We've got a job from a firm that rents out automated guided vehicles. They want one unit to turn the load platform: servo motor, gears, position sensor and drive electronics in one piece. Their customers are rough on the vehicles, and loose drive boxes and motor cables are what breaks. It needs 73 N m at the output for up to five minutes in ten, in 40 °C air, with bursts of 146 N m and a top speed of 375 degrees a second. The hub puts 700 N across the shaft at mid-length and up to 600 N into its end. Slack in the gears has to stay under a quarter of a degree. The platform has its own parking latch, but with the power off a fitter must be able to turn it by hand.

Supply is 48 V. They want a 400 W motor and 64:1, because their software is scaled for that. It talks CAN and RS485 and needs a stop input, and there's an 8 ohm braking resistor on the vehicle you can use. The bracket has a 50 mm locating bore and four M6 screws on a 58 mm square. The hub has a 24 mm bore, is 36 mm long and takes an 8 mm key. Behind the bracket you have 165 mm of length, 80 mm of width and 115 mm of height, with extra room on one side for the vehicle's own plugs. Keep it under 3.5 kg, since one person fits it at arm's length. It sits inside the vehicle, so IP20 will do for the electronics, but dust mustn't get into the motor or gears.

We'd build 1,500 a year and it should cost us no more than 450 euros. We're a gear and motor shop. There's money for one expensive tool for the outside parts, and assembly is two people at a bench.

---

## What the platform asks of the motor

At 64:1 and an assumed gear efficiency of 0.9, 73 N m at the output needs 73 / (64 × 0.9) = 1.27 N m. At 3,000 rpm that is 399 W. A speed of 375°/s is 62.5 rpm, or 4,000 rpm at the rotor. The burst doubles every torque.

The four M6 holes on a 58 mm square set the frame. A hole centre 29 mm to the side of the axis, 3 mm of thread radius and 3 mm of wall give a 70 mm square.

## Where the electronics go, and which gears

| Choice | Option | Result |
|---|---|---|
| Drive | behind the motor | 147 mm of motor and gears plus a 31.5 mm stack is 178.5 mm; the limit is 165 |
| Drive | **on top** | 147 mm long, 101.5 mm high |
| Gears | worm | a worm this slow tends to lock, so no turning by hand |
| Gears | one planetary stage | a 12-tooth sun needs a 756-tooth ring, 378 mm across at module 0.5 |
| Gears | **two planetary stages** | fit the 70 mm square |

## Splitting 64:1

The output stage is the loaded one, so it gets the lower ratio.

- **Input:** module 0.5, teeth 12/48/108, 10:1, 8 mm wide.
- **Output:** module 0.7, teeth 15/33/81, 6.4:1, 16 mm wide.

The output sun carries 73 / 6.4 = 11.4 N m, or 724 N per planet. With one pair of teeth carrying it all, flank stress is 473 × √(724 / (16 × 10.5) × 3.2/2.2) = 1,180 MPa. If one planet takes a third more than its share, that becomes 1,370 MPa. Case-hardened steel bears about 1,500 MPa without end. That 9 % margin leaves out shocks and uneven contact along the teeth, so it needs a full tooth rating. An even 8 × 8 split in the same ring shrinks the sun to 8.1 mm and gives 1,520 MPa with the same uneven sharing, so it loses.

The first carrier floats, which lets the planets share the load. Both suns are shifted by +0.4; twelve teeth would be undercut without it.

## A cage held at both ends

Each output planet pushes its pin with 73 / (3 × 0.0168) = 1,450 N. A pin standing free would put that into a 5 mm deep seat with an 8.6 mm lever. So the shaft, front cheek and three posts are one piece, and a rear cheek closes the cage. A 4 mm dowel in each post carries the cheek's torque; M3 screws hold it down.

A 6809 bearing sits behind the planets and a 6810 in front, 25.1 mm apart. With 700 N at mid-hub they carry 780 N and 1,480 N. Under that load alone, the front one lasts (6,100/1,480)³ = 70 million turns, about 25,000 h at 46.9 rpm. One crossed-roller bearing could take the tilt alone, but the cost target favours two catalogue ball bearings.

The 600 N push goes through the rear bearing, a selected shim and the input ring into three 3 mm radial pins: 28 MPa in shear, or 44 MPa with the input ring's burst torque.

The key sees 73 N m / 12 mm over 3 × 24 mm, or 85 MPa, and 170 MPa in a burst.

## A motor that runs from 48 V and turns by hand

The stator has twelve teeth, the rotor eight poles. Each tooth is 4.6 mm wide in a 32 mm stack. At about 1.65 T and 63 turns, the phase voltage at 4,000 rpm is 63 × 1.65 × 0.0046 × 0.032 × 1,676 = 25.6 V peak, or 44 V between phases. The 4 V left must cover the winding's own drop and a sagging battery; that has to be worked out, with fewer turns if it falls short.

Cogging reaches the fitter's hands multiplied by 64. Twelve teeth and eight poles cog every 15°, so the magnets stand in two rows staggered by 7.5° to cancel most of it.

Rated current is about 10.6 A (1.27 N m at an estimated 0.12 N m/A), split over four parallel coils of 0.475 mm wire: 15 A/mm². That is too much for continuous running without a fan, but the job is intermittent. A thermistor between two coils lets the drive cut back from 130 °C.

The aluminium housing is shrunk on by 0.08 mm. From 20 to 120 °C it loses about 0.07 mm of that, so a pin also keys the stack.

## One expensive tool, and everything else

The tool money goes to the rear housing. Its web, bearing hub, board posts and screw recesses would mean long milling from both ends. The drive box is plain enough to mill.

| Pieces | Material | Process | What it asks of the shape |
|---|---|---|---|
| Rear housing | A380 | die-cast, machined, painted | 0.7° draft outside, 2° inside; stock at bearing and joint |
| Stator housing | 6061-T6 | turned, milled, anodised | straight channels for the flange screws |
| Drive base, cover | 6061-T6 | milled, anodised | round inside corners |
| Encoder cover | DC01 | pressed, painted | 1 mm sheet, shallow dome |
| Laminations | M400-50A | stamped | 0.5 mm sheet |
| End insulators | PA6-GF30 | moulded | draft on the guards |
| Suns, planets | 16MnCr5 | hobbed, case-hardened | hob run-out |
| Motor and output shafts | 42CrMo4 | turned, milled, hardened at the seals, ground | reliefs at shoulders |
| Input carrier, cheek | 42CrMo4 | turned, milled; carrier broached, cheek ground | through spline; accurate pin holes |
| Input ring, ring gear plate | 42CrMo4 | turned, broached; plate also milled, hardened and nickel-plated | bore clear of the teeth for the broach |
| Output pins | 100Cr6 | turned, hardened, ground | undercut at the shoulder |
| Gear housing | C45 | turned, milled, nickel-plated | open corner pockets |
| Encoder hub; balance rings | brass | turned; laser-cut | round; flat |
| Shim, separating washer | spring steel | laser-cut | flat |
| Boards | FR4 | placed and soldered | windows for plugs |
| Gaskets, pad, label | NBR, foam, silicone, PET | die-cut | flat |

The gear housing is steel although aluminium is lighter. A 65 mm aluminium bearing seat would outgrow its bearing by about 0.04 mm over a 60 °C rise, and the M6 threads see repeated swaps.

Bearings, needle bearings, dowels, thrust washers, seals, sockets and screws are catalogue parts.

## Wires that never move

A harness of three power leads and two thermistor wires rises from the winding board through an oval grommet to the power board. Six encoder wires take a separate grommet. No wire crosses a moving joint. A shaker test must show that box and plugs survive rough use.

Six 100 V transistors press on a pad under a pedestal in the cover. Above 60 V the drive is to switch in the vehicle's resistor: 60 / 8 = 7.5 A. That circuit isn't drawn yet.

## Bench order and service

1. Wind the stator, shrink the housing on, add the rotor, rear housing and encoder, and test-run the closed motor.
2. Build the output cage, put it in the gear housing, and add the ring plate, input ring, carrier and planets. Grease and close with a washer.
3. Join the two, turning the output until the sun finds its planets. The four M5 screws enter sideways.
4. Plug in the harness, then add the base, boards and cover.

Four screws open the drive. The output seal comes out from the front once the hub is off. Whether two people can build 1,500 a year needs a timed trial.

## Check against the brief

| Target | Verdict |
|---|---|
| 165 × 80 × 115 mm | width and height met: 70.2 × 101.5 mm; length is 147 mm without the brake, to be checked with it |
| Bracket, hub | met: 50 h7 pilot, M6 on 58 mm; 24 k6 × 36 mm, 8 mm key |
| 3.5 kg | about 3.0 kg estimated without the brake; to be weighed with it |
| 64:1, 48 V, 400 W | ratio met: 10 × 6.4; 399 W at the rotor from 48 V to be tested |
| 73 N m, 5 min in 10 at 40 °C | to be tested; estimate is 6 min in 10, or 70 % torque without end |
| 146 N m bursts | to be tested: the output sun reaches 1,670 MPa, or 1,930 MPa with uneven sharing, above its endurance limit; ask the buyer how many bursts to expect and work out the pitting life; if too short, widen the output gears |
| 375°/s | to be tested under load, once the winding's drop is worked out; voltage margin is small |
| 700 N, 600 N | bearing loads worked out above; life under combined load and preload to be worked out, then tested |
| Slack under 0.25° | missed as drawn, at 0.29°: teeth give 0.04/16.8 + (0.05/15)/6.4 rad = 0.17°, and 0.03 mm of needle play adds 0.03/16.8 + (0.03/15)/6.4 rad = 0.12°; needles or teeth need a closer fit; bearing play to be measured |
| Turned by hand | to be tested with the brake released |
| CAN, RS485, stop | socket provided; circuits planned but not drawn, to be tested |
| IP20, no dust inside | to be tested; seals, sealant, gasket and grommets close motor and gears, while the drive is open round its sockets |
| 450 euros | not costed; served by one casting die, catalogue bearings and dowels, and a milled box; lamination die, insulator mould and encoder cover's press tool must be priced too |

A trade-off I accept: the cage's pin and dowel holes need a 0.0125 mm position zone in two separate pieces.

One I don't: without a brake the unit can't hold a platform if the latch is left open, and a loaded one could swing into someone. That need is missed. Before release the motor shaft must get a brake that grips when the power goes off, with a hand release for the fitter, within the 165 mm and 3.5 kg, and it must be tested with a loaded platform. Against the rated load it has to hold 73 / 64 = 1.14 N m at the rotor, and 18 mm and about 0.5 kg are left for it. Still to be worked out are its place beside the encoder, which takes up the shaft's rear end, and how the fitter reaches the release without opening the sealed motor. The model doesn't have the brake or its hand release yet.

design.py (build123d, millimetres) builds the pieces and their assembly, and ends with product, the parts list, where each made piece names the folder of its shop programs. Its other words: bodies: what moves as one, the first standing still; joins: how the copies of a body hold; joints: a tree, each at 0 in the pose drawn; couples: gears, screws, belts and cables; cables: drawn only; order: each copy with the way it comes from, and how far; show: about six seconds of the product at work; stands: false if it is held, hung or bolted down; mounted: what a wall, door or bench holds; planet: wheels on a carrier; part_of: the larger machine; in_place: wound, tied or threaded where it sits; yearly: how many are made in a year; spec: the ratings, loads, sizes and flows of such a product; drives: what moves each axis; tools: tool points with their payload; tolerances: datums, sizes and fits that matter, by piece. Part 1 of 3:

FILE: design.py
"""Integrated 48 V, 400 W servo gearmotor, 64:1, with its drive on top.

Pieces on the shaft's line are built along their own z, which is the product's x; their x is the product's y and their y points up.
Pieces of the drive are built about the middle of the drive box. Turned outlines are rows of (diameter, z).
"""
import functools
import math
from typing import NamedTuple

from build123d import *


# ---- Frame size and stations along the shaft
SQUARE = 70
HALF = SQUARE / 2
CORNER_R = 5
DOME_H = 4
REAR_FACE = 1.4
SCREW_SEAT = 41.3
SEAM = 48.5
FLANGE_BACK = 105
MOTOR_FACE = 112
PLATE_FACE = 121
POCKET_END = 131
MOUNT_FACE = 143
PILOT_FACE = 145.5
CHANNEL = 22.3  # from the axis to the walls of the corner channels
CHANNEL_R = 8
POCKET, POCKET_R = 22, 6.5
BOLT = (29, 29)  # flange screws and mounting holes, on a 58 square
EDGE = 0.3  # broken edges
LEAD = 0.5  # lead-in chamfers

# ---- Rear housing and encoder cover; pairs of numbers repeat every quarter turn
RECESS, RECESS_R = (14.5, 27.2), 4.5
LEDGE, LEDGE_R = 28, 2.5
LOBE_R, REAR_EDGE_R = 1.2, 0.5
EAR_STEP = 0.2  # the tie screws' ears lie a little under the sides
TIE_SCREW = (19, 31)
COVER_SCREW = (29, 17)
DRAFT_OUT, DRAFT_IN = 0.7, 2
COVER_T, COVER_INSET = 1, 0.6
DOME_D, DOME_FLAT_D, DOME_R, DOME_FOOT_R = 52.5, 46, 4, 2.5
COVER_GASKET_T, COVER_GASKET_BORE = 0.5, 56
ENCODER_ROOM_D, ENCODER_ROOM_WALL, LEAD_ROOM_D, LEAD_ROOM_WALL = 61, 2.7, 63.4, 2.4
WEB_BACK, WEB_FRONT, WEB_BORE = 21.5, 25, 16
REAR_HUB_D, REAR_HUB_END = 32, 36
SPIGOT_SEAT_D, SPIGOT_PLAY, SPIGOT_END, SPIGOT_FLOOR = 65.5, 0.12, 43, 42.7  # the stator's shrink fit takes half of the play
POST_D, POST_CIRCLE_R, POST_ANGLES = 6, 17.5, (60, 180, 300)
CLOCK_PIN, CLOCK_PIN_D, CLOCK_PIN_L = (31, 17.5), 2.5, 8
ENCODER_WAY, WAY_D, WAY_DEPTH = (15.5, -11), 11, 11  # x and y of the encoder wires' way
PHASE_SLOT, PHASE_SLOT_DEPTH = (18, 8), 7  # the phase plug goes in through this slot in the top
RIB, RIB_R = (4, 32), 6  # thickens the top wall under a screw of the drive base
CAST_STOCK = 0.4

# ---- Stator: 12 teeth of 63 turns of 0.475 mm wire, four coils in parallel a phase, in star
STACK_START, SHEET, SHEETS = SPIGOT_END, 0.5, 64
STACK_L = SHEET * SHEETS
STACK_END = STACK_START + STACK_L
TEETH, STATOR_SEAT_D, STATOR_BORE, YOKE_D = 12, 62, 39.2, 57
SHRINK = 0.08  # the housing goes on at 180 C, and still grips at 120 C
KEY_PIN, KEY_PIN_Z, NOTCH_PLAY = (3, 5), 52, 0.1  # stands in a notch behind the top tooth: it clocks the stack and keys it
TOOTH_W, SHOE_D, SLOT_MOUTH = 4.6, 41.6, 2
TOOTH_ANGLES = [k * 360 / TEETH for k in range(TEETH)]
SLOT_ANGLES = [a + 180 / TEETH for a in TOOTH_ANGLES]
END_PLATE_T, GUARD_T, GUARD_H, INSULATOR_D = 1, 1.2, 6.5, 59.2
LINER_T, LINER_L = 0.2, STACK_L + 2 * END_PLATE_T  # the liners stand out of the stack at both ends and locate the end insulators
COIL_IN, COIL_OUT, NEEDLE_LANE = 21.1, 27.5, 1.8  # the winding needle runs in the lane between two coils
TAIL_R, TAIL_SIDE, TAIL_D = 26.3, 2, 0.8
BOARD_T = 1.6
RING_BOARD_Z, RING_BOARD_D, RING_BOARD_BORE = STACK_START - GUARD_H - BOARD_T, 58.6, 40.4
WINDING_SOCKET = (0, 22.3)  # over the low inner edge of the end turns: its pins end 2 clear of them
THERMISTOR, THERMISTOR_R, THERMISTOR_ANGLE, THERMISTOR_PITCH = (3.6, 1.5, 15), 25.7, SLOT_ANGLES[8], 2  # lies in a needle lane

# ---- Rotor: 8 poles of two crowned magnets each
POLES, STAGGER = 8, 7.5
CORE_D, CORE_BORE = 32, 17
MAGNET_H, MAGNET_EDGE, MAGNET_ARC = 3, 0.9, 43
BAND_T = 0.15
TAB_W, TAB_H = 3, 1
BALANCE_D, BALANCE_T, BALANCE_HOLE_D, BALANCE_HOLE_R = 36, 2, 3, 14
BOND = 0.04  # play of a bonded seat, on the diameter
K5 = 0.005  # a bearing's journal over its nominal size
GRIP = 0.01  # interference of a light press fit
SLIP = 0.03  # play of a dowel in its sliding hole
PRESS = 0.02  # interference of a pressed pin, cup, key or plug
TIGHT = 0.03  # interference of a heavy press fit

# ---- Motor bearings, seal and encoder
REAR_BEARING, REAR_BEARING_Z = (10, 26, 8), 27  # 6000
FRONT_BEARING, FRONT_BEARING_Z = (15, 28, 7), 80  # 6902
WAVE_D, WAVE_BORE, WAVE_T, WAVE_H = 25.6, 21.4, 0.3, 1.4
WAVE_PRELOAD = 0.3
CLIP_GROOVE_D, CLIP_GROOVE_W, CLIP_T = 29.4, 1.3, 1.2  # DIN 472, 28 x 1.2
FRONT_HUB_D, FRONT_HUB_END, WINDING_ROOM_D, WINDING_ROOM_END = 38, 77.5, 60, 85
MOTOR_SEAL, MOTOR_SEAL_Z = (15, 24, 4), 88
SHAFT_TAIL_D, SHAFT_TAIL_Z, SHAFT_NECK_D, CORE_SEAT_Z, SHAFT_COLLAR_D, SHAFT_NOSE_Z = 6, 19.5, 13, 40, 19, 91.7
ENCODER_HUB_D, ENCODER_HUB_Z, ENCODER_HUB_END = 9, 15, 25
TARGET_D, TARGET_T = 6, 2.5
ENCODER_BOARD_D, ENCODER_BOARD_Z = 44, 11.4
ENCODER_SOCKET = (ENCODER_WAY[1], 8)


class Stage(NamedTuple):
    """A planetary stage: its module, its tooth counts, the planets' width, and what comes off each tooth for backlash."""
    module: float
    sun: int
    planet: int
    ring: int
    width: float
    backlash: float

    ratio = property(lambda s: 1 + s.ring / s.sun)
    orbit = property(lambda s: s.module * (s.sun + s.planet) / 2)
    sun_d = property(lambda s: s.module * (s.sun + 2 + 2 * SHIFT))
    planet_d = property(lambda s: s.module * (s.planet + 2 - 2 * SHIFT))
    ring_tip_d = property(lambda s: s.module * (s.ring - 2))
    ring_root_d = property(lambda s: s.module * (s.ring + 2.5 - 2 * SHIFT))


# ---- Gears: 10 x 6.4 = 64, with 10 arcmin of backlash in the teeth
INPUT = Stage(module=0.5, sun=12, planet=48, ring=108, width=8, backlash=0.025)
OUTPUT = Stage(module=0.7, sun=15, planet=33, ring=81, width=16, backlash=0.02)
PRESSURE_ANGLE, SHIFT, PLANETS = 20, 0.4, 3
SUN_SHANK_D, SUN_SHANK_L = 5, 12
FLOAT = 0.1  # end play beside each planet
GEAR_WALL, THRUST_T = 92, 0.5
WASHER_T, WASHER_D, WASHER_BORE = 1, 57.7, 10  # closes the gearhead toward the motor
INPUT_NEEDLES, OUTPUT_NEEDLES = (8, 12, 8), (10, 14, 15)  # HK0808, HK1015
INPUT_RING_Z = GEAR_WALL + FLOAT + WASHER_T
INPUT_PLANET_Z = INPUT_RING_Z + FLOAT
CARRIER_Z, CARRIER_T, CARRIER_D = INPUT_PLANET_Z + INPUT.width + FLOAT + THRUST_T, 5.5, 43
INPUT_PIN_L, OUTPUT_SUN_L, SPLINE_BORE = 14, 30, 10.1
INPUT_PIN_HOLE = INPUT_NEEDLES[0] - TIGHT  # H6: the input pins stand free, and only this fit holds them
INPUT_RING_PLAY, INPUT_RING_BORE = 0.02, 55
RING_PIN, RING_PIN_Z, RING_PINS = (3, 5), 104.5, 3  # radial pins hold the input ring; the motor's bore shuts them in
SLEEVE_PIN_HOLE, RING_PIN_HOLE = RING_PIN[0] - PRESS, RING_PIN[0] + SLIP  # tight in the sleeve; in the ring they have play, so that all three go in
SHIM_T = 0.3  # chosen from 0.2 to 0.4, to preload the two output bearings by 0.02 to 0.05
RING_D, RING_START, RING_PLAY = 65, GEAR_WALL + 2 * FLOAT, 0.03
O_RING, O_RING_Z, O_GROOVE_D, O_GROOVE_W = (62, 1.5), 108.5, 62.6, 2
GEAR_HOLE, GEAR_SCREW_SEAT, GEAR_COUNTERBORE_D = (31, 18.5), 115.5, 6  # eight places, for six screws and two dowels
GEAR_DOWEL_D, GEAR_DOWEL_L, GEAR_DOWEL_Z = 4, 20, 107.5

# ---- Output: a cage with a bearing on each side of its planets
CARRIER_BEARING, SHAFT_BEARING = (45, 58, 7), (50, 65, 7)  # 6809, 6810
CHEEK_Z, CHEEK_T, CHEEK_BORE = CARRIER_Z + CARRIER_T + THRUST_T + FLOAT, CARRIER_BEARING[2], 13.5
CAGE_BACK = CHEEK_Z + CHEEK_T
OUTPUT_PLANET_Z = CAGE_BACK + THRUST_T + FLOAT
CAGE_FLOOR = OUTPUT_PLANET_Z + OUTPUT.width + FLOAT + THRUST_T
SHAFT_BEARING_Z = 133
CAGE_D, COLLAR_D, PLANET_ROOM_D, SUN_ROOM_D, CAGE_SCREW_R = 49, 53, 24.8, 16, 12.5
CAGE_COUNTERBORE_D, CAGE_COUNTERBORE = 6, 3.2
CAGE_DOWEL_D, CAGE_DOWEL_L, CAGE_DOWEL_R = 4, 10, 18.5  # one in each post takes the cheek's torque, and a screw holds the cheek down
PIN_SEAT_L, PIN_END_D, PIN_END_L, UNDERCUT_W, VENT_D, VENT_R = 5, 6, 6.5, 1, 2, 19
PIN_POSITION, CAGE_DATUM_R = 0.0125, 22  # the zone that holds the hole of each pin and dowel, in shaft and cheek alike, and where their joint face is probed
OUTPUT_SEAL, SEAL_STOP_D = (32, 42, 4), 38
PILOT_D = 50  # h7
OUTPUT_D, OUTPUT_START, OUTPUT_L = 24, PILOT_FACE + 1, 36  # ISO 775 short shaft end, 24 k6; its square shoulder stands 1 proud of the pilot
OUTPUT_END, HUB_LEAD = OUTPUT_START + OUTPUT_L, (1.8, 1.2)  # the chamfer that leads a hub on: long, high
KEY_W, KEY_H, KEY_L, KEY_DEPTH = 8, 7, 32, 4  # DIN 6885 A
KEY_Z = OUTPUT_START + OUTPUT_L / 2
RELIEF_W, RELIEF = 1.1, 0.2  # grinding reliefs

# ---- Tapped holes: (thread, thread depth, drilled depth)
TAP_DRILL = {2.5: 2.05, 3: 2.5, 4: 3.3, 5: 4.2, 6: 5, 8: 6.8}
PITCH = {2.5: 0.45, 3: 0.5, 4: 0.7, 5: 0.8, 6: 1, 8: 1.25}
CLEARANCE = {2.5: 2.7, 3: 3.4, 4: 4.5, 5: 5.5}
COVER_TAP, POST_TAP, TIE_TAP, BASE_TAP, SPACER_TAP = (3, 6.5, 7.5), (2.5, 5.5, 6.5), (3, 9, 10.5), (3, 5.5, 6.5), (3, 4.5, 5.5)
GEAR_TAP, CAGE_TAP, END_TAP = (3, 8, 9.5), (3, 9, 10.5), (8, 19, 22)  # the shaft's end hole to DIN 332
FLANGE_THREAD, MOUNT_THREAD, COLUMN_THREAD = 5, 6, 3
SINK_D = 6.8  # for ISO 10642 M3

# ---- Drive box
BOX_X, BOX_L, BOX_W, BOX_BOTTOM, BOX_TOP = 55, 104, 68, 73, 101.5
BOX_CORNER, BOX_BEVEL = 0.7, 1
PRY_Y, PRY_W, PRY_H = -4, 6, 0.5  # a notch in the cover's rear lip
BASE_L, BASE_W, BASE_T, BASE_R = 101, 65, 3.5, 1.5
BASE_SCREWS = [(x - BOX_X, y) for x in (62, 86) for y in (-18, 18)]
SPACER_SCREW = (18 - BOX_X, RIB[0])  # between the grommets, into the rear housing, whose drafted top lies lower
SPACER, SPACER_SEAT_D = (3.06, 6, 1), 6.5
BOX_WALL, BOX_ROOM_R, REBATE_PLAY = 3.5, 5.5, 0.1
BOX_GASKET_T, BOX_GASKET_W, BOX_SQUEEZE = 3, 3.2, 1  # takes up the tolerances of boards and standoffs
REBATE_TOP = SQUARE + BASE_T + BOX_GASKET_T - BOX_SQUEEZE
COLUMNS = [(x, y) for x in (-42.5, 42.5) for y in (-24.5, 24.5)]
BOSS_D, BOSS_H, LOWER_STANDOFF, UPPER_STANDOFF = 7, 2.8, 12, 6
CONTROL_Z = SQUARE + BASE_T + BOSS_H
POWER_Z = CONTROL_Z + BOARD_T + LOWER_STANDOFF
LID_Z = POWER_Z + BOARD_T + UPPER_STANDOFF
ENCODER_HOLE = (ENCODER_WAY[0] - BOX_X, ENCODER_WAY[1])
GROMMET_HOLE, GROMMET_BORE, GROMMET_D, GROMMET_T, GROMMET_L, MEMBRANE_T = 12, 9, 16, 1.5, 8, 1
GROMMET_SEAT_D, GROMMET_SEAT_DEPTH = 17, 1.2  # squeezes the flange by a fifth
OVAL_HOLE, OVAL_LIP, OVAL_FLANGE, OVAL_SEAT = (19, 8.5), (20, 9.5), (22.5, 12), (23.5, 13)  # the grommet round the phase plug
LABEL_X, LABEL_Z, LABEL_SIDE, LABEL_R, LABEL_T = 89, 34.3, 16, 0.7, 0.15

# ---- Boards, sockets and what cools the transistors
BOARD_L, BOARD_W, BOARD_R, BOARD_HOLE = 94, 58, 4, 3.2
PHASE_WINDOW, ENCODER_NOTCH_W = (19, 10), 13
FET_SIZE, FET_COLUMNS, FET_ROWS = (5.9, 5.15, 1), (19.5, 27.5), (-7, 4, 15)
PAD_AT, PAD_SIZE, PAD_R, PAD_T, PAD_SQUEEZE = (sum(FET_COLUMNS) / 2, FET_ROWS[1]), (16, 29), 3, 1.5, 0.3
PAD_PLAY, PAD_RIM, PAD_RIM_H = 0.2, 1.2, 0.6
PEDESTAL_Z = POWER_Z + BOARD_T + FET_SIZE[2] + PAD_T - PAD_SQUEEZE
PHASE_SOCKET, POWER_SOCKET, SIGNAL_SOCKET = (5.5, FET_ROWS[1]), (-12, 16.2), (21, 21.3)
CONTROL_SOCKET, STACK_HEADER, STACK_ROWS = (-27, -14.5), (-15, -24), 9
PHASE_PITCH, POWER_PITCH, SIGNAL_PITCH, STACK_PITCH, ENCODER_PITCH = 3.5, 6.35, 3, 2.54, 1.25
PHASE_PINS = [(0, k * PHASE_PITCH) for k in (-1, 0, 1)]
SENSE_PINS = [(4, -6.2), (4, 6.2)]
POWER_PINS = [(0, k * POWER_PITCH) for k in (-1, 0, 1)]
SIGNAL_PINS = [(-row * SIGNAL_PITCH, k * SIGNAL_PITCH) for row in (0, 1) for k in range(-4, 5)]
SIGNAL_PEGS = [(4.32, -9.85), (4.32, 9.85)]
STACK_PINS = [((k - (STACK_ROWS - 1) / 2) * STACK_PITCH, side * STACK_PITCH / 2) for k in range(STACK_ROWS) for side in (-1, 1)]
HEAVY_HOLE, PIN_HOLE, PEG_HOLE = 1.9, 1, 3
PHASE_W, PHASE_H, PHASE_FOOT, ENCODER_WIRE_H = 15, 5.5, 0.8, 2
PHASE_AXIS = (PHASE_H + PHASE_FOOT) / 2
PHASE_HOLE = (RING_BOARD_Z - PHASE_AXIS - BOX_X, WINDING_SOCKET[0])  # straight over the winding board's socket
WINDOW_R = 1.6
WINDOWS = [(POWER_SOCKET[0], 86, 28, 11), (SIGNAL_SOCKET[0], 83.2, 32, 11.4)]  # x, z, wide, high
LAMPS, LAMP_Z, LAMP_D = (-35, -30), 79.5, 3
PHASE_WIRE, THIN_WIRE = 2.4, 0.9

UP = (Align.CENTER, Align.CENTER, Align.MIN)
DOWN = (Align.CENTER, Align.CENTER, Align.MAX)
LOW = (Align.MIN, Align.MIN)


def rotated(point, angle):
    c, s = math.cos(math.radians(angle)), math.sin(math.radians(angle))
    return (point[0] * c - point[1] * s, point[0] * s + point[1] * c)


def around(point, count=4):
    """The point and its copies, evenly spaced round the axis."""
    return [rotated(point, k * 360 / count) for k in range(count)]


def shifted(points, at, angle=0):
    return [(at[0] + x, at[1] + y) for x, y in (rotated(p, angle) for p in points)]


def turned(rows):
    """A solid of revolution from rows of (diameter, z)."""
    with BuildPart() as body:
        with BuildSketch(Plane.XZ):
            Polygon(*[(d / 2, z) for d, z in rows], align=None)
        revolve(axis=Axis.Z)
    return body.part


def bored(rows):
    """All that lies inside these rows: a shaft, or the room in a bore."""
    return turned([(0, rows[0][1]), *rows, (0, rows[-1][1])])


def blind_hole(d, depth, drill=None, drilled=None):
    """A hole from z = 0 down, with its lead-in and the drill's point."""
    drill, drilled = drill or d, drilled or depth
    steps = [(d, -depth)] if drill == d else [(d, -depth), (drill, -depth), (drill, -drilled)]
    return turned([(0, 0), (d + EDGE, 0), (d, -EDGE / 2), *steps, (0, -drilled - 0.3 * drill)])


def tapped_hole(size):
    return blind_hole(size[0], size[1], TAP_DRILL[size[0]], size[2])


def facing(points, z, way):
    """Places on a face at z that looks along way, +1 or -1."""
    return [Location((*p, z), (0 if way > 0 else 180, 0, 0)) for p in points]


def on_top(points, depth=0):
    """Places of the drive box on the motor's top, or so far under it."""
    return [Location((y, HALF - depth, BOX_X + x), (-90, 0, 0)) for x, y in points]


def radial(angle, r, z):
    """A place at r from the axis that looks outward."""
    return Rot(0, 0, angle) * Location((r, 0, z), (0, 90, 0))


def corner_cut(x, y, r):
    """All that lies beyond x and y, with an inside corner of radius r."""
    with BuildSketch() as cut:
        with Locations((x, y)):
            RectangleRounded(SQUARE, SQUARE, r, align=LOW)
    return cut.sketch


def corners(sketch):
    """The vertices at which an outline turns sharply."""
    ends = [(edge @ t, edge % t) for edge in sketch.edges() for t in (0, 1)]
    meeting = lambda vertex: [way for point, way in ends if (point - Vector(vertex)).length < 1e-4]
    return [v for v in sketch.vertices() if Vector.cross(*meeting(v)).length > 0.05]


def involute_outline(module, teeth, shift, tip_d, root_d, thin, turn=0):
    """A spur gear's outline with a tooth on +x; thin comes off each tooth at the pitch circle."""
    alpha, pitch_r = math.radians(PRESSURE_ANGLE), module * teeth / 2
    base_r, involute = pitch_r * math.cos(alpha), lambda a: math.tan(a) - a
    at_base = (module * (math.pi / 2 + 2 * shift * math.tan(alpha)) - thin) / (2 * pitch_r) + involute(alpha)
    start_r = max(base_r, root_d / 2)
    flank = [(r, math.degrees(at_base - involute(math.acos(base_r / r)))) for r in (start_r + (tip_d / 2 - start_r) * t for t in (0, 0.1, 0.35, 0.65, 1))]
    foot, step = flank[0][1], 360 / teeth
    with BuildLine() as tooth:
        for side in (-1, 1):
            Spline(*[rotated((r, 0), side * a) for r, a in flank])
            if start_r > root_d / 2:
                Line(*[rotated((r, 0), side * foot) for r in (root_d / 2, start_r)])
        CenterArc((0, 0), tip_d / 2, -flank[-1][1], 2 * flank[-1][1])
        CenterArc((0, 0), root_d / 2, foot, step - 2 * foot)
    rim = Wire([edge.rotate(Axis.Z, turn + k * step) for k in range(teeth) for edge in tooth.edges()])
    return Face(rim)


def spline_outline():
    """The hole that takes the second sun's teeth as a spline."""
    return involute_outline(OUTPUT.module, OUTPUT.sun, SHIFT, OUTPUT.sun_d + 2 * BOND, SPLINE_BORE, OUTPUT.backlash - BOND)


def mesh_turn(stage, teeth):
    """A planet with an even count, and its ring, stand half a tooth round, so that a gap faces the sun's tooth."""
    return 0 if stage.planet % 2 else 180 / teeth


def ring_outline(stage):
    """The room inside a ring gear's teeth."""
    return involute_outline(stage.module, stage.ring, -SHIFT, stage.ring_root_d, stage.ring_tip_d, -stage.backlash, mesh_turn(stage, stage.ring))


# ---------------------------------------------------------------- Rear housing and its cover

def rear_outline(recessed, inset=0):
    """The rear housing's section: its flange, or its body with the four screw recesses."""
    with BuildSketch() as outline:
        Rectangle(SQUARE - 2 * inset, SQUARE - 2 * inset)
        for angle in (0, 180, 270):
            add(corner_cut(CHANNEL - inset, CHANNEL - inset, CHANNEL_R + inset), rotation=angle, mode=Mode.SUBTRACT)
        add(corner_cut(LEDGE - inset, CHANNEL - inset, LEDGE_R + inset), rotation=90, mode=Mode.SUBTRACT)
        add(corner_cut(CHANNEL - inset, RECESS[1] - inset, LEDGE_R + inset), rotation=90, mode=Mode.SUBTRACT)
        if recessed:
            for angle in (0, 90, 180, 270):
                add(corner_cut(RECESS[0] - inset, RECESS[1] - inset, RECESS_R + inset), rotation=angle, mode=Mode.SUBTRACT)
        fillet(corners(outline.sketch), LOBE_R + COVER_INSET - inset)
    return outline.sketch


def rear_room(d, wall, mouth, floor, ribbed=False):
    """A drafted room of the rear housing, which keeps its wall behind the screw recesses."""
    with BuildPart() as room:
        with BuildSketch(Plane.XY.offset(mouth)) as section:
            Circle(d / 2)
            with Locations(*around((RECESS[0] + RECESS_R, RECESS[1] + RECESS_R))):
                Circle(RECESS_R + wall, mode=Mode.SUBTRACT)
            if ribbed:
                with Locations(RIB):
                    Circle(RIB_R, mode=Mode.SUBTRACT)
            fillet(corners(section.sketch_local), 2 if ribbed else 4)
        extrude(amount=floor - mouth, taper=DRAFT_IN)
        fillet(room.faces().sort_by(Axis.Z)[-1 if floor > mouth else 0].edges(), 1)
    return room.part


def drafted_boss(d, foot, top):
    """A round boss on the web, d across at its top, with draft and a fillet at its foot."""
    way = math.copysign(1, top - foot)
    with BuildPart() as boss:
        with BuildSketch(Plane.XZ) as section:
            r = d / 2 + abs(top - foot) * math.tan(math.radians(DRAFT_IN))
            Polygon((0, top), (d / 2, top), (r, foot), (r + 1.5, foot), (r + 1.5, foot - way), (0, foot - way), align=None)
            fillet(section.vertices().sort_by_distance((r, foot, 0))[0], 1)
        revolve(axis=Axis.Z)
    return boss.part


POSTS = [rotated((POST_CIRCLE_R, 0), a) for a in POST_ANGLES]
POST_TOP = ENCODER_BOARD_Z + BOARD_T
WAVE_SEAT = REAR_BEARING_Z - WAVE_H
REAR_SEAT_D = REAR_BEARING[1] + 0.01  # the outer ring slides under the wave washer
REAR_SEAT = [(REAR_SEAT_D + 2 * LEAD, REAR_HUB_END), (REAR_SEAT_D, REAR_HUB_END - LEAD), (REAR_SEAT_D, WAVE_SEAT)]
SPIGOT_SEAT = [(SPIGOT_SEAT_D + 2 * EDGE, SEAM), (SPIGOT_SEAT_D, SEAM - EDGE), (SPIGOT_SEAT_D, SPIGOT_FLOOR)]
CLOCK_PIN_HOLE = CLOCK_PIN_L / 2 + 1


@functools.cache
def rear_casting():
    """The rear housing as it leaves the die, with stock on its joint face and in its bearing seat."""
    face = SEAM + CAST_STOCK
    with BuildPart() as casting:
        with BuildSketch(Plane.XY.offset(face)):
            add(rear_outline(True))
        extrude(amount=REAR_FACE - face, taper=DRAFT_OUT)
        fillet(rim(casting, REAR_FACE), REAR_EDGE_R)
        with BuildSketch(Plane.XY.offset(face)):
            add(rear_outline(False, EAR_STEP))
        extrude(amount=SCREW_SEAT - face, taper=DRAFT_OUT)
        add(rear_room(ENCODER_ROOM_D, ENCODER_ROOM_WALL, REAR_FACE, WEB_BACK, ribbed=True), mode=Mode.SUBTRACT)
        add(rear_room(LEAD_ROOM_D, LEAD_ROOM_WALL, SPIGOT_FLOOR + CAST_STOCK, WEB_FRONT), mode=Mode.SUBTRACT)
        add(bored([(SPIGOT_SEAT_D - 2 * CAST_STOCK, face), (SPIGOT_SEAT_D - 3 * CAST_STOCK, SPIGOT_FLOOR + CAST_STOCK)]), mode=Mode.SUBTRACT)
        add(drafted_boss(REAR_HUB_D, WEB_FRONT, REAR_HUB_END))
        with Locations(*POSTS):
            add(drafted_boss(POST_D, WEB_BACK, POST_TOP))
        pocket = [(REAR_SEAT_D - 1.5 * CAST_STOCK, REAR_HUB_END), (REAR_SEAT_D - 3.5 * CAST_STOCK, WAVE_SEAT + CAST_STOCK)]
        add(bored([*pocket, (WEB_BORE + 0.5, WAVE_SEAT + CAST_STOCK), (WEB_BORE, WEB_BACK)]), mode=Mode.SUBTRACT)
        fillet(casting.edges().sort_by_distance((pocket[1][0] / 2, 0, pocket[1][1]))[0], 0.6)
    return casting.part


def make_rear_housing():
    with BuildPart() as housing:
        add(rear_casting())
        split(bisect_by=Plane.XY.offset(SEAM), keep=Keep.BOTTOM)
        add(bored(SPIGOT_SEAT), mode=Mode.SUBTRACT)
        add(bored(REAR_SEAT), mode=Mode.SUBTRACT)
        with Locations(*facing(around(TIE_SCREW), SCREW_SEAT, 1)):
            Cylinder(CLEARANCE[3] / 2, SEAM - SCREW_SEAT, align=UP, mode=Mode.SUBTRACT)
        with Locations(*facing(around(COVER_SCREW), REAR_FACE, -1)):
            add(tapped_hole(COVER_TAP), mode=Mode.SUBTRACT)
        with Locations(*facing(POSTS, POST_TOP, -1)):
            add(tapped_hole(POST_TAP), mode=Mode.SUBTRACT)
        with Locations((*CLOCK_PIN, SEAM)):
            add(blind_hole(CLOCK_PIN_D + SLIP, CLOCK_PIN_HOLE + 0.5), mode=Mode.SUBTRACT)
        with Locations(*on_top([ENCODER_HOLE])):
            Cylinder(WAY_D / 2, WAY_DEPTH, align=DOWN, mode=Mode.SUBTRACT)
            Cylinder(GROMMET_SEAT_D / 2, GROMMET_SEAT_DEPTH, align=DOWN, mode=Mode.SUBTRACT)
        for size, depth in ((PHASE_SLOT, PHASE_SLOT_DEPTH), (OVAL_SEAT, GROMMET_SEAT_DEPTH)):
            with BuildSketch(Plane(on_top([PHASE_HOLE])[0])):
                SlotOverall(*size)
            extrude(amount=-depth, mode=Mode.SUBTRACT)
        with Locations(*on_top([SPACER_SCREW], SPACER[2])):
            Cylinder(SPACER_SEAT_D / 2, SPACER[2], align=UP, mode=Mode.SUBTRACT)
            add(tapped_hole(SPACER_TAP), mode=Mode.SUBTRACT)
    return housing.part


def dome(skin):
    """All that lies behind the cover's outer face (skin 0) or behind its inner face (skin COVER_T)."""
    slope = math.atan2(DOME_H, (DOME_D - DOME_FLAT_D) / 2)
    shift = skin * math.tan(slope / 2)
    crown, foot = (DOME_FLAT_D / 2 - shift, skin - DOME_H), (DOME_D / 2 - shift, skin)
    with BuildPart() as body:
        with BuildSketch(Plane.XZ) as section:
            Polygon((0, crown[1]), crown, foot, (SQUARE, skin), (SQUARE, DOME_H), (0, DOME_H), align=None)
            fillet(section.vertices().sort_by_distance((*crown, 0))[0], DOME_R - skin)
            fillet(section.vertices().sort_by_distance((*foot, 0))[0], DOME_FOOT_R + skin)
        revolve(axis=Axis.Z)
    return body.part


def make_encoder_cover():
    with BuildPart() as cover:
        with BuildSketch(Plane.XY.offset(COVER_T)):
            add(rear_outline(True, COVER_INSET))
            with Locations(*around(COVER_SCREW)):
                Circle(CLEARANCE[3] / 2, mode=Mode.SUBTRACT)
        extrude(amount=-2 * DOME_H)
        add(dome(0), mode=Mode.INTERSECT)
        add(dome(COVER_T), mode=Mode.SUBTRACT)
    return cover.part


def make_cover_gasket():
    with BuildPart() as gasket:
        with BuildSketch():
            add(rear_outline(True, COVER_INSET))
            Circle(COVER_GASKET_BORE / 2, mode=Mode.SUBTRACT)
            with Locations(*around(COVER_SCREW)):
                Circle(BOARD_HOLE / 2, mode=Mode.SUBTRACT)
        extrude(amount=COVER_GASKET_T)
    return gasket.part


# ---------------------------------------------------------------- Stator housing and stator

def square_bar(start, end):
    with BuildPart() as bar:
        with BuildSketch(Plane.XY.offset(start)):
            RectangleRounded(SQUARE, SQUARE, CORNER_R)
        extrude(amount=end - start)
    return bar.part


def rim(piece, z):
    """The outer edges of a piece's face at z."""
    return piece.faces().filter_by_position(Axis.Z, z - 0.01, z + 0.01).sort_by(SortBy.AREA)[-1].outer_wire().edges()


def channelled_square():
    with BuildSketch() as section:
        Rectangle(SQUARE, SQUARE)
        with PolarLocations(0, 4):
            add(corner_cut(CHANNEL, CHANNEL, CHANNEL_R), mode=Mode.SUBTRACT)
    return section.sketch


SPIGOT_D, STATOR_D, FRONT_SEAT_D = SPIGOT_SEAT_D - SPIGOT_PLAY, STATOR_SEAT_D + SHRINK, FRONT_BEARING[1] - GRIP
FRONT_BEARING_END = FRONT_BEARING_Z + FRONT_BEARING[2]
MOTOR_SPIGOT = [(SPIGOT_D - 2 * EDGE, SPIGOT_END), (SPIGOT_D, SPIGOT_END + EDGE), (SPIGOT_D, SEAM)]
MOTOR_BORE = [(STATOR_SEAT_D + 2 * EDGE, SPIGOT_END), (STATOR_SEAT_D, SPIGOT_END + EDGE), (STATOR_SEAT_D, STACK_END), (WINDING_ROOM_D, STACK_END), (WINDING_ROOM_D, FRONT_HUB_END),
              (FRONT_SEAT_D + 2 * EDGE, FRONT_HUB_END), (FRONT_SEAT_D, FRONT_HUB_END + EDGE), (FRONT_SEAT_D, FRONT_BEARING_END),
              (25, FRONT_BEARING_END), (25, FRONT_BEARING_END + EDGE), (21, FRONT_BEARING_END + EDGE), (21, MOTOR_SEAL_Z)]
GEAR_BORE = [(RING_D + 2 * LEAD, MOTOR_FACE), (RING_D, MOTOR_FACE - 3 * LEAD), (RING_D, GEAR_WALL),
             (MOTOR_SEAL[1] + 2 * EDGE, GEAR_WALL), (MOTOR_SEAL[1], GEAR_WALL - LEAD), (MOTOR_SEAL[1], MOTOR_SEAL_Z)]
DOWELS, GEAR_SCREWS = around(GEAR_HOLE[::-1], 2), [*around(GEAR_HOLE), *around(GEAR_HOLE[::-1])[1::2]]
MOTOR_DOWEL_HOLE, HOUSING_DOWEL_HOLE = MOTOR_FACE - GEAR_DOWEL_Z + 1.5, GEAR_DOWEL_Z + GEAR_DOWEL_L - PLATE_FACE + 1.5


def make_stator_housing():
    with BuildPart() as housing:
        with BuildSketch(Plane.XY.offset(SEAM)):
            add(channelled_square())
        extrude(amount=FLANGE_BACK - SEAM)
        add(square_bar(FLANGE_BACK, MOTOR_FACE))
        chamfer(rim(housing, SEAM) + rim(housing, MOTOR_FACE), EDGE)
        add(bored(MOTOR_SPIGOT))
        add(bored(MOTOR_BORE), mode=Mode.SUBTRACT)
        add(bored(GEAR_BORE), mode=Mode.SUBTRACT)
        with BuildSketch(Plane.XY.offset(FRONT_HUB_END)):  # room for the end turns, round the bearing's hub
            Circle(WINDING_ROOM_D / 2)
            Circle(FRONT_HUB_D / 2, mode=Mode.SUBTRACT)
        extrude(amount=WINDING_ROOM_END - FRONT_HUB_END, mode=Mode.SUBTRACT)
        with Locations((0, 0, FRONT_BEARING_Z)):
            Cylinder(CLIP_GROOVE_D / 2, CLIP_GROOVE_W, align=DOWN, mode=Mode.SUBTRACT)
        with Locations(*facing(around(BOLT), FLANGE_BACK, 1)):
            Cylinder(CLEARANCE[FLANGE_THREAD] / 2, MOTOR_FACE - FLANGE_BACK, align=UP, mode=Mode.SUBTRACT)
        with Locations(*facing(around(TIE_SCREW), SEAM, -1)):
            add(tapped_hole(TIE_TAP), mode=Mode.SUBTRACT)
        with Locations(*facing([CLOCK_PIN], SEAM, -1)):
            add(blind_hole(CLOCK_PIN_D - PRESS, CLOCK_PIN_HOLE), mode=Mode.SUBTRACT)
        with Locations(*facing(DOWELS, MOTOR_FACE, 1)):
            add(blind_hole(GEAR_DOWEL_D + SLIP, MOTOR_DOWEL_HOLE), mode=Mode.SUBTRACT)
        with Locations(*on_top(BASE_SCREWS)):
            add(tapped_hole(BASE_TAP), mode=Mode.SUBTRACT)
        with Locations(radial(90, HALF, KEY_PIN_Z)):
            add(blind_hole(KEY_PIN[0] - PRESS, KEY_PIN[1]), mode=Mode.SUBTRACT)
    return housing.part


def winding_slot(inset=0):
    """The room between two teeth, about +x, less inset all round."""
    with BuildSketch() as slot:
        Circle(YOKE_D / 2 - inset)
        Circle(SHOE_D / 2 + inset, mode=Mode.SUBTRACT)
        for side in (-1, 1):
            with Locations(Rot(0, 0, side * 180 / TEETH) * Pos(0, side * (SQUARE - TOOTH_W / 2 - inset))):
                Rectangle(2 * SQUARE, 2 * SQUARE, mode=Mode.SUBTRACT)
        fillet(slot.vertices(), 0.5 - inset)
    return slot.sketch


def slot_mouth():
    with BuildSketch() as mouth:
        with Locations((SHOE_D / 2, 0)):
            Rectangle(2 * (SHOE_D - STATOR_BORE), SLOT_MOUTH)
    return mouth.sketch


def key_notch():
    floor = HALF - KEY_PIN[1] - NOTCH_PLAY
    with BuildSketch() as notch:
        with Locations((0, floor)):
            RectangleRounded(KEY_PIN[0] + NOTCH_PLAY, STATOR_D / 2 + LEAD - floor, 0.2, align=(Align.CENTER, Align.MIN))
    return notch.sketch


def make_stator_lamination():
    with BuildPart() as lamination:
        with BuildSketch():
            Circle(STATOR_D / 2)
            Circle(STATOR_BORE / 2, mode=Mode.SUBTRACT)
            with PolarLocations(0, TEETH, start_angle=SLOT_ANGLES[0]):
                add(winding_slot(), mode=Mode.SUBTRACT)
                add(slot_mouth(), mode=Mode.SUBTRACT)
            add(key_notch(), mode=Mode.SUBTRACT)
        extrude(amount=SHEET)
    return lamination.part


def make_slot_liner():
    with BuildPart() as liner:
        with BuildSketch():
            add(winding_slot())
            add(winding_slot(LINER_T), mode=Mode.SUBTRACT)
            add(slot_mouth(), mode=Mode.SUBTRACT)
        extrude(amount=LINER_L)
    return liner.part


def make_end_insulator():
    lean = GUARD_H * math.tan(math.radians(1))
    inner = SHOE_D / 2 - GUARD_T + 0.2
    with BuildPart() as insulator:
        with BuildSketch():
            Circle(INSULATOR_D / 2)
            Circle(inner, mode=Mode.SUBTRACT)
            with PolarLocations(0, TEETH, start_angle=SLOT_ANGLES[0]):
                add(winding_slot(), mode=Mode.SUBTRACT)
                add(slot_mouth(), mode=Mode.SUBTRACT)
        extrude(amount=END_PLATE_T)
        add(turned([(YOKE_D, END_PLATE_T), (INSULATOR_D, END_PLATE_T), (INSULATOR_D - 2 * lean, GUARD_H), (YOKE_D + 2 * lean, GUARD_H)]))
        with BuildSketch(Plane.XY.offset(END_PLATE_T)):  # a tab on each tooth keeps its coil out of the bore
            with PolarLocations(inner + GUARD_T / 2 + 0.05, TEETH):
                Rectangle(GUARD_T, TOOTH_W - 0.4)
        extrude(amount=GUARD_H - END_PLATE_T - 1, taper=1)
    return insulator.part


def make_coil():
    """One tooth's coil about +x, from the stack's rear face at z = 0, with its two tinned tails."""
    bore_w, bore_l = TOOTH_W + 2 * LINER_T, LINER_L
    with BuildPart() as coil:
        for r in (COIL_IN, COIL_OUT):
            build = r * math.tan(math.radians(180 / TEETH)) - NEEDLE_LANE / 2 - bore_w / 2
            with BuildSketch(Plane.YZ.offset(r)):
                with Locations((0, STACK_L / 2)):
                    RectangleRounded(bore_w + 2 * build, bore_l + 2 * build, build + 1)
        loft()
        with Locations((COIL_IN, 0, STACK_L / 2)):
            Box(STATOR_D, bore_w, bore_l, mode=Mode.SUBTRACT)
        with Locations(*[(TAIL_R, side * TAIL_SIDE, -END_PLATE_T - 1) for side in (-1, 1)]):
            Cylinder(TAIL_D / 2, GUARD_H + BOARD_T - END_PLATE_T - 0.4, align=DOWN)
    return coil.part


TAILS = [[rotated((TAIL_R, side * TAIL_SIDE), a) for side in (-1, 1)] for a in TOOTH_ANGLES]
LEAD_PADS, SENSE_PADS = (shifted(pins[::-1], WINDING_SOCKET, 90) for pins in (PHASE_PINS, SENSE_PINS))
THERMISTOR_PADS = [rotated((THERMISTOR_R + side * THERMISTOR_PITCH / 2, 0), THERMISTOR_ANGLE) for side in (-1, 1)]


def make_winding_board():
    with BuildPart() as board:
        with BuildSketch():
            Circle(RING_BOARD_D / 2)
            Circle(RING_BOARD_BORE / 2, mode=Mode.SUBTRACT)
            with Locations(*[p for pair in TAILS for p in pair], *SENSE_PADS, *THERMISTOR_PADS):
                Circle(PIN_HOLE / 2, mode=Mode.SUBTRACT)
            with Locations(*LEAD_PADS):
                Circle(HEAVY_HOLE / 2, mode=Mode.SUBTRACT)
        extrude(amount=BOARD_T)
    return board.part


# ---------------------------------------------------------------- Rotor and encoder

REAR_JOURNAL_D, FRONT_JOURNAL_D, CORE_SEAT_D = REAR_BEARING[0] + K5, FRONT_BEARING[0] + K5, CORE_BORE - BOND
REAR_SHOULDER, COLLAR_Z = REAR_BEARING_Z + REAR_BEARING[2], STACK_END + BALANCE_T
SHAFT_REAR = [(SHAFT_TAIL_D - 2 * EDGE, SHAFT_TAIL_Z), (SHAFT_TAIL_D, SHAFT_TAIL_Z + EDGE), (SHAFT_TAIL_D, ENCODER_HUB_END),
              (REAR_JOURNAL_D - 2 * LEAD, ENCODER_HUB_END), (REAR_JOURNAL_D, ENCODER_HUB_END + LEAD), (REAR_JOURNAL_D, REAR_SHOULDER), (SHAFT_NECK_D, REAR_SHOULDER),
              (SHAFT_NECK_D, CORE_SEAT_Z), (CORE_SEAT_D - 2 * LEAD, CORE_SEAT_Z), (CORE_SEAT_D, CORE_SEAT_Z + LEAD), (CORE_SEAT_D, COLLAR_Z), (SHAFT_COLLAR_D, COLLAR_Z)]
SHAFT_FRONT = [(FRONT_JOURNAL_D - 2 * EDGE, SHAFT_NOSE_Z), (FRONT_JOURNAL_D, SHAFT_NOSE_Z - 2 * EDGE), (FRONT_JOURNAL_D, FRONT_BEARING_Z), (SHAFT_COLLAR_D, FRONT_BEARING_Z)]
SHAFT_RELIEFS = [(REAR_JOURNAL_D, REAR_SHOULDER - RELIEF_W), (CORE_SEAT_D, COLLAR_Z - RELIEF_W), (FRONT_JOURNAL_D, FRONT_BEARING_Z)]
SUN_SEAT_L = SUN_SHANK_L + 1.5
TAB_WAY_END = STACK_END + TAB_W / 2


def relief(d, z):
    """The groove that lets a grinding wheel run out at a shoulder."""
    return turned([(d - 2 * RELIEF, z), (d + 1, z), (d + 1, z + RELIEF_W), (d - 2 * RELIEF, z + RELIEF_W)])


def make_motor_shaft():
    with BuildPart() as shaft:
        add(bored([*SHAFT_REAR, *SHAFT_FRONT[::-1]]))
        for d, z in SHAFT_RELIEFS:
            add(relief(d, z), mode=Mode.SUBTRACT)
        with Locations((0, 0, SHAFT_NOSE_Z)):
            add(blind_hole(SUN_SHANK_D, SUN_SEAT_L), mode=Mode.SUBTRACT)
        with BuildSketch(Plane.XZ.offset(-(CORE_SEAT_D / 2 - TAB_H - FLOAT))):  # keyway for the laminations' tabs
            with Locations((0, (CORE_SEAT_Z - TAB_W + TAB_WAY_END) / 2)):
                SlotOverall(TAB_WAY_END - CORE_SEAT_Z + TAB_W, TAB_W, rotation=90)
        extrude(amount=-TAB_W, mode=Mode.SUBTRACT)
    return shaft.part


def make_rotor_lamination():
    with BuildPart() as lamination:
        with BuildSketch():
            Circle(CORE_D / 2)
            Circle(CORE_BORE / 2, mode=Mode.SUBTRACT)
            with Locations((0, CORE_SEAT_D / 2)):
                RectangleRounded(TAB_W - FLOAT, 2 * TAB_H, EDGE)
        extrude(amount=SHEET)
    return lamination.part


def make_balance_ring():
    with BuildPart() as ring:
        with BuildSketch():
            Circle(BALANCE_D / 2)
            Circle((CORE_BORE + FLOAT) / 2, mode=Mode.SUBTRACT)
            with PolarLocations(BALANCE_HOLE_R, POLES):  # these take the balancing putty
                Circle(BALANCE_HOLE_D / 2, mode=Mode.SUBTRACT)
        extrude(amount=BALANCE_T)
    return ring.part


def make_magnet():
    inner = CORE_D / 2 + BOND / 2
    foot, edge = [[rotated((r, 0), side * MAGNET_ARC / 2) for side in (-1, 1)] for r in (inner, CORE_D / 2 + MAGNET_EDGE)]
    with BuildPart() as magnet:
        with BuildSketch():
            with BuildLine():
                ThreePointArc(foot[0], (inner, 0), foot[1])
                Line(foot[1], edge[1])
                ThreePointArc(edge[1], (CORE_D / 2 + MAGNET_H, 0), edge[0])
                Line(edge[0], foot[0])
            make_face()
        extrude(amount=STACK_L / 2)
    return magnet.part


def flat_ring(bore, outer, thick):
    with BuildPart() as ring:
        Cylinder(outer / 2, thick, align=UP)
        Cylinder(bore / 2, thick, align=UP, mode=Mode.SUBTRACT)
    return ring.part


def make_magnet_band():
    return flat_ring(CORE_D + 2 * MAGNET_H, CORE_D + 2 * (MAGNET_H + BAND_T), STACK_L)


HUB_BORE, HUB_WEB_D = TARGET_D + BOND, 4
HUB_OUTSIDE = [(ENCODER_HUB_D - 2 * EDGE, ENCODER_HUB_END), (ENCODER_HUB_D, ENCODER_HUB_END - EDGE), (ENCODER_HUB_D, ENCODER_HUB_Z)]
HUB_SHAFT_SIDE = [(HUB_BORE + 2 * EDGE, ENCODER_HUB_END), (HUB_BORE, ENCODER_HUB_END - EDGE), (HUB_BORE, SHAFT_TAIL_Z - LEAD), (HUB_WEB_D, SHAFT_TAIL_Z - LEAD)]
HUB_MAGNET_SIDE = [(HUB_BORE + 2 * EDGE, ENCODER_HUB_Z), (HUB_BORE, ENCODER_HUB_Z + EDGE), (HUB_BORE, ENCODER_HUB_Z + TARGET_T), (HUB_WEB_D, ENCODER_HUB_Z + TARGET_T)]


def make_encoder_hub():
    return turned([*HUB_OUTSIDE, *HUB_MAGNET_SIDE, *HUB_SHAFT_SIDE[::-1]])


def make_encoder_magnet():
    with BuildPart() as magnet:
        Cylinder(TARGET_D / 2, TARGET_T, align=UP)
        chamfer(magnet.edges().filter_by(GeomType.CIRCLE), 0.2)
    return magnet.part


def make_encoder_board():
    with BuildPart() as board:
        with BuildSketch():
            Circle(ENCODER_BOARD_D / 2)
            with Locations(*POSTS):
                Circle(CLEARANCE[2.5] / 2, mode=Mode.SUBTRACT)
        extrude(amount=BOARD_T)
    return board.part


# ---------------------------------------------------------------- Gearhead

TOOTH_BEVEL = 0.2
INPUT_PINS, OUTPUT_PINS = (around((stage.orbit, 0), PLANETS) for stage in (INPUT, OUTPUT))
SHANK_D, SHANK_END = SUN_SHANK_D + PRESS, SHAFT_NOSE_Z - SUN_SHANK_L
INPUT_SUN_END = INPUT_PLANET_Z + INPUT.width + FLOAT
INPUT_SUN = [(SHANK_D - 2 * EDGE, SHANK_END), (SHANK_D, SHANK_END + 1), (SHANK_D, SHAFT_NOSE_Z),
             (INPUT.sun_d, SHAFT_NOSE_Z), (INPUT.sun_d, INPUT_SUN_END - LEAD), (INPUT.sun_d - 2 * LEAD, INPUT_SUN_END)]


def blank(d, width, bevel):
    """Rows of a disc with both edges bevelled."""
    return [(d - 2 * bevel, 0), (d, bevel), (d, width - bevel), (d - 2 * bevel, width)]


def gear(rows, teeth, tip_d, start, end):
    """A turned blank, less the gaps between its teeth."""
    with BuildPart() as wheel:
        add(turned(rows))
        with BuildSketch(Plane.XY.offset(start)):
            Circle(tip_d / 2 + 1)
            add(teeth, mode=Mode.SUBTRACT)
        extrude(amount=end - start, mode=Mode.SUBTRACT)
    return wheel.part


def sun(stage, rows, start):
    teeth = involute_outline(stage.module, stage.sun, SHIFT, stage.sun_d + FLOAT, stage.sun_d - 4.5 * stage.module, stage.backlash)
    return gear([(0, rows[0][1]), *rows, (0, rows[-1][1])], teeth, stage.sun_d, start, rows[-1][1])


def make_input_sun():
    return sun(INPUT, INPUT_SUN, SHAFT_NOSE_Z)


def make_output_sun():
    return sun(OUTPUT, blank(OUTPUT.sun_d, OUTPUT_SUN_L, LEAD), 0)


def chamfered_bore(d, width):
    return [(d + 2 * EDGE, width), (d, width - EDGE), (d, EDGE), (d + 2 * EDGE, 0)]


def planet(stage, bore):
    teeth = involute_outline(stage.module, stage.planet, -SHIFT, stage.planet_d + FLOAT, stage.planet_d - 4.5 * stage.module, stage.backlash)
    return gear([*blank(stage.planet_d, stage.width, TOOTH_BEVEL), *chamfered_bore(bore, stage.width)], teeth, stage.planet_d, 0, stage.width)


def make_input_planet():
    return planet(INPUT, INPUT_NEEDLES[1] - PRESS)


def make_output_planet():
    return planet(OUTPUT, OUTPUT_NEEDLES[1] - PRESS)


def pin_hole(d, length):
    """A reamed hole right through, with its lead-in at z = 0."""
    return bored([(d + EDGE, 0), (d, EDGE / 2), (d, length)])


def make_input_carrier():
    with BuildPart() as carrier:
        add(bored(blank(CARRIER_D, CARRIER_T, EDGE)))
        with BuildSketch():
            add(spline_outline())
        extrude(amount=CARRIER_T, mode=Mode.SUBTRACT)
        with Locations(*INPUT_PINS):
            add(pin_hole(INPUT_PIN_HOLE, CARRIER_T), mode=Mode.SUBTRACT)
    return carrier.part


def make_separating_washer():
    return flat_ring(WASHER_BORE, WASHER_D, WASHER_T)


CARRIER_SEAT_D, SHAFT_SEAT_D = CARRIER_BEARING[1], SHAFT_BEARING[1]  # K6
INPUT_RING_D, INPUT_RING_END, INPUT_TEETH_END = CARRIER_SEAT_D - INPUT_RING_PLAY, CHEEK_Z - SHIM_T, CARRIER_Z - 2 * FLOAT
INPUT_RING_OUTSIDE = [(d, INPUT_RING_Z + z) for d, z in blank(INPUT_RING_D, INPUT_RING_END - INPUT_RING_Z, EDGE)]

INPUT_RING_INSIDE = [(INPUT_RING_BORE, INPUT_RING_END), (INPUT_RING_BORE, INPUT_TEETH_END)]
RING_PIN_ANGLES = [90 + k * 360 / RING_PINS for k in range(RING_PINS)]


def make_input_ring_gear():
    with BuildPart() as ring:
        add(bored(INPUT_RING_OUTSIDE))
        add(bored(INPUT_RING_INSIDE), mode=Mode.SUBTRACT)
        with BuildSketch(Plane.XY.offset(INPUT_RING_Z)):
            add(ring_outline(INPUT))
        extrude(amount=INPUT_TEETH_END - INPUT_RING_Z, mode=Mode.SUBTRACT)
        with Locations(*[radial(a, INPUT_RING_D / 2, RING_PIN_Z) for a in RING_PIN_ANGLES]):
            Cylinder(RING_PIN_HOLE / 2, RING_PIN[1], align=DOWN, mode=Mode.SUBTRACT)
    return ring.part


def make_preload_shim():
    return flat_ring(INPUT_RING_BORE, WASHER_D, SHIM_T)


CARRIER_JOURNAL_D, SHAFT_JOURNAL_D, OUTPUT_FIT_D = CARRIER_BEARING[0] + K5, SHAFT_BEARING[0] + K5, OUTPUT_D + GRIP
SHAFT_BEARING_END = SHAFT_BEARING_Z + SHAFT_BEARING[2]
CAGE_SCREWS, CAGE_DOWELS = [around(rotated((r, 0), 180 / PLANETS), PLANETS) for r in (CAGE_SCREW_R, CAGE_DOWEL_R)]
POST_HOLE_D, CHEEK_HOLE_D = CAGE_DOWEL_D - PRESS, CAGE_DOWEL_D - GRIP  # the dowels stay in the posts when the cheek is drawn off
CAGE_HOLE_L = CAGE_DOWEL_L / 2 + 1  # both holes are blind, and shut the dowel in
OUTPUT_REAR = [(CAGE_D - 2 * EDGE, CAGE_BACK), (CAGE_D, CAGE_BACK + EDGE), (CAGE_D, CAGE_FLOOR), (COLLAR_D, CAGE_FLOOR)]
OUTPUT_FRONT = [(OUTPUT_FIT_D - 2 * HUB_LEAD[1], OUTPUT_END), (OUTPUT_FIT_D, OUTPUT_END - HUB_LEAD[0]), (OUTPUT_FIT_D, OUTPUT_START),
                (OUTPUT_SEAL[0] - 2 * LEAD, OUTPUT_START), (OUTPUT_SEAL[0], OUTPUT_START - 3 * LEAD), (OUTPUT_SEAL[0], SHAFT_BEARING_END),
                (SHAFT_JOURNAL_D - 2 * EDGE, SHAFT_BEARING_END), (SHAFT_JOURNAL_D, SHAFT_BEARING_END - LEAD), (SHAFT_JOURNAL_D, SHAFT_BEARING_Z), (COLLAR_D, SHAFT_BEARING_Z)]
OUTPUT_RELIEFS = [(OUTPUT_FIT_D, OUTPUT_START), (OUTPUT_SEAL[0], SHAFT_BEARING_END), (SHAFT_JOURNAL_D, SHAFT_BEARING_Z)]
PIN_SEAT_D, PIN_FLOOR = OUTPUT_NEEDLES[0] - GRIP, CAGE_FLOOR + PIN_SEAT_L
VENTS = around((VENT_R, 0), PLANETS)


def make_output_shaft():
    """The shaft, the cage's front cheek and its three posts are one piece."""
    with BuildPart() as shaft:
        add(bored([*OUTPUT_REAR, *OUTPUT_FRONT[::-1]]))
        for d, z in OUTPUT_RELIEFS:
            add(relief(d, z), mode=Mode.SUBTRACT)
        with BuildSketch(Plane.XY.offset(CAGE_BACK)):
            Circle(SUN_ROOM_D / 2)
            with Locations(*OUTPUT_PINS):
                Circle(PLANET_ROOM_D / 2)
        extrude(amount=CAGE_FLOOR - CAGE_BACK, mode=Mode.SUBTRACT)
        with Locations(*facing(OUTPUT_PINS, CAGE_FLOOR, 1)):
            add(pin_hole(PIN_SEAT_D, PIN_SEAT_L), mode=Mode.SUBTRACT)
        with Locations(*facing(VENTS, PIN_FLOOR, 1)):  # these let the air out of the pins' seats, and a drift in
            Cylinder(VENT_D / 2, SHAFT_BEARING_END - PIN_FLOOR, align=UP, mode=Mode.SUBTRACT)
        with Locations(*facing(CAGE_SCREWS, CAGE_BACK, -1)):
            add(tapped_hole(CAGE_TAP), mode=Mode.SUBTRACT)
        with Locations(*facing(CAGE_DOWELS, CAGE_BACK, -1)):
            add(blind_hole(POST_HOLE_D, CAGE_HOLE_L), mode=Mode.SUBTRACT)
        with Locations((0, 0, OUTPUT_END)):
            add(tapped_hole(END_TAP), mode=Mode.SUBTRACT)
        with BuildSketch(Plane.XZ.offset(KEY_DEPTH - OUTPUT_D / 2)):
            with Locations((0, KEY_Z)):
                SlotOverall(KEY_L, KEY_W - PRESS, rotation=90)
        extrude(amount=-KEY_H, mode=Mode.SUBTRACT)
    return shaft.part


PIN_SHOULDER = CAGE_BACK + FLOAT
PIN_TIP = PIN_SHOULDER - PIN_END_L
OUTPUT_PIN = [(PIN_END_D - 2 * EDGE, PIN_TIP), (PIN_END_D, PIN_TIP + LEAD), (PIN_END_D, PIN_SHOULDER),
              (OUTPUT_NEEDLES[0], PIN_SHOULDER), (OUTPUT_NEEDLES[0], PIN_FLOOR - LEAD), (OUTPUT_NEEDLES[0] - 2 * EDGE, PIN_FLOOR)]


def make_output_pin():
    """It stops on the floor of its seat, and the cheek shuts it in by its shoulder; its thin end leaves a wall under the cheek's bearing."""
    with BuildPart() as pin:
        add(bored(OUTPUT_PIN))
        with BuildSketch(Plane.XZ):
            with Locations((PIN_END_D / 2 - RELIEF, PIN_SHOULDER)):
                SlotOverall(PIN_END_D, UNDERCUT_W, align=(Align.MIN, Align.MAX))
        revolve(axis=Axis.Z, mode=Mode.SUBTRACT)
    return pin.part


def make_carrier_cheek():
    """The cage's rear cheek; z = 0 faces the motor."""
    with BuildPart() as cheek:
        add(turned([*blank(CARRIER_JOURNAL_D, CHEEK_T, EDGE), *chamfered_bore(CHEEK_BORE, CHEEK_T)]))
        with Locations(*facing(OUTPUT_PINS, CHEEK_T, -1)):
            add(pin_hole(PIN_END_D - GRIP, CHEEK_T), mode=Mode.SUBTRACT)
        with Locations(*facing(CAGE_DOWELS, CHEEK_T, -1)):
            add(pin_hole(CHEEK_HOLE_D, CAGE_HOLE_L), mode=Mode.SUBTRACT)
        with Locations(*facing(CAGE_SCREWS, 0, -1)):
            CounterBoreHole(CLEARANCE[CAGE_TAP[0]] / 2, CAGE_COUNTERBORE_D / 2, CAGE_COUNTERBORE, CHEEK_T)
    return cheek.part


RING_FIT_D, TEETH_START, RING_END = RING_D - RING_PLAY, CAGE_BACK + EDGE, SHAFT_BEARING_Z - FLOAT
RING_REAR = [(RING_FIT_D - 2 * LEAD, RING_START), (RING_FIT_D, RING_START + LEAD), (RING_FIT_D, MOTOR_FACE)]
RING_FRONT = [(RING_FIT_D - 2 * LEAD, RING_END), (RING_FIT_D, RING_END - LEAD), (RING_FIT_D, PLATE_FACE)]
RING_SLEEVE = [(CARRIER_SEAT_D + 2 * EDGE, RING_START), (CARRIER_SEAT_D, RING_START + EDGE), (CARRIER_SEAT_D, TEETH_START)]
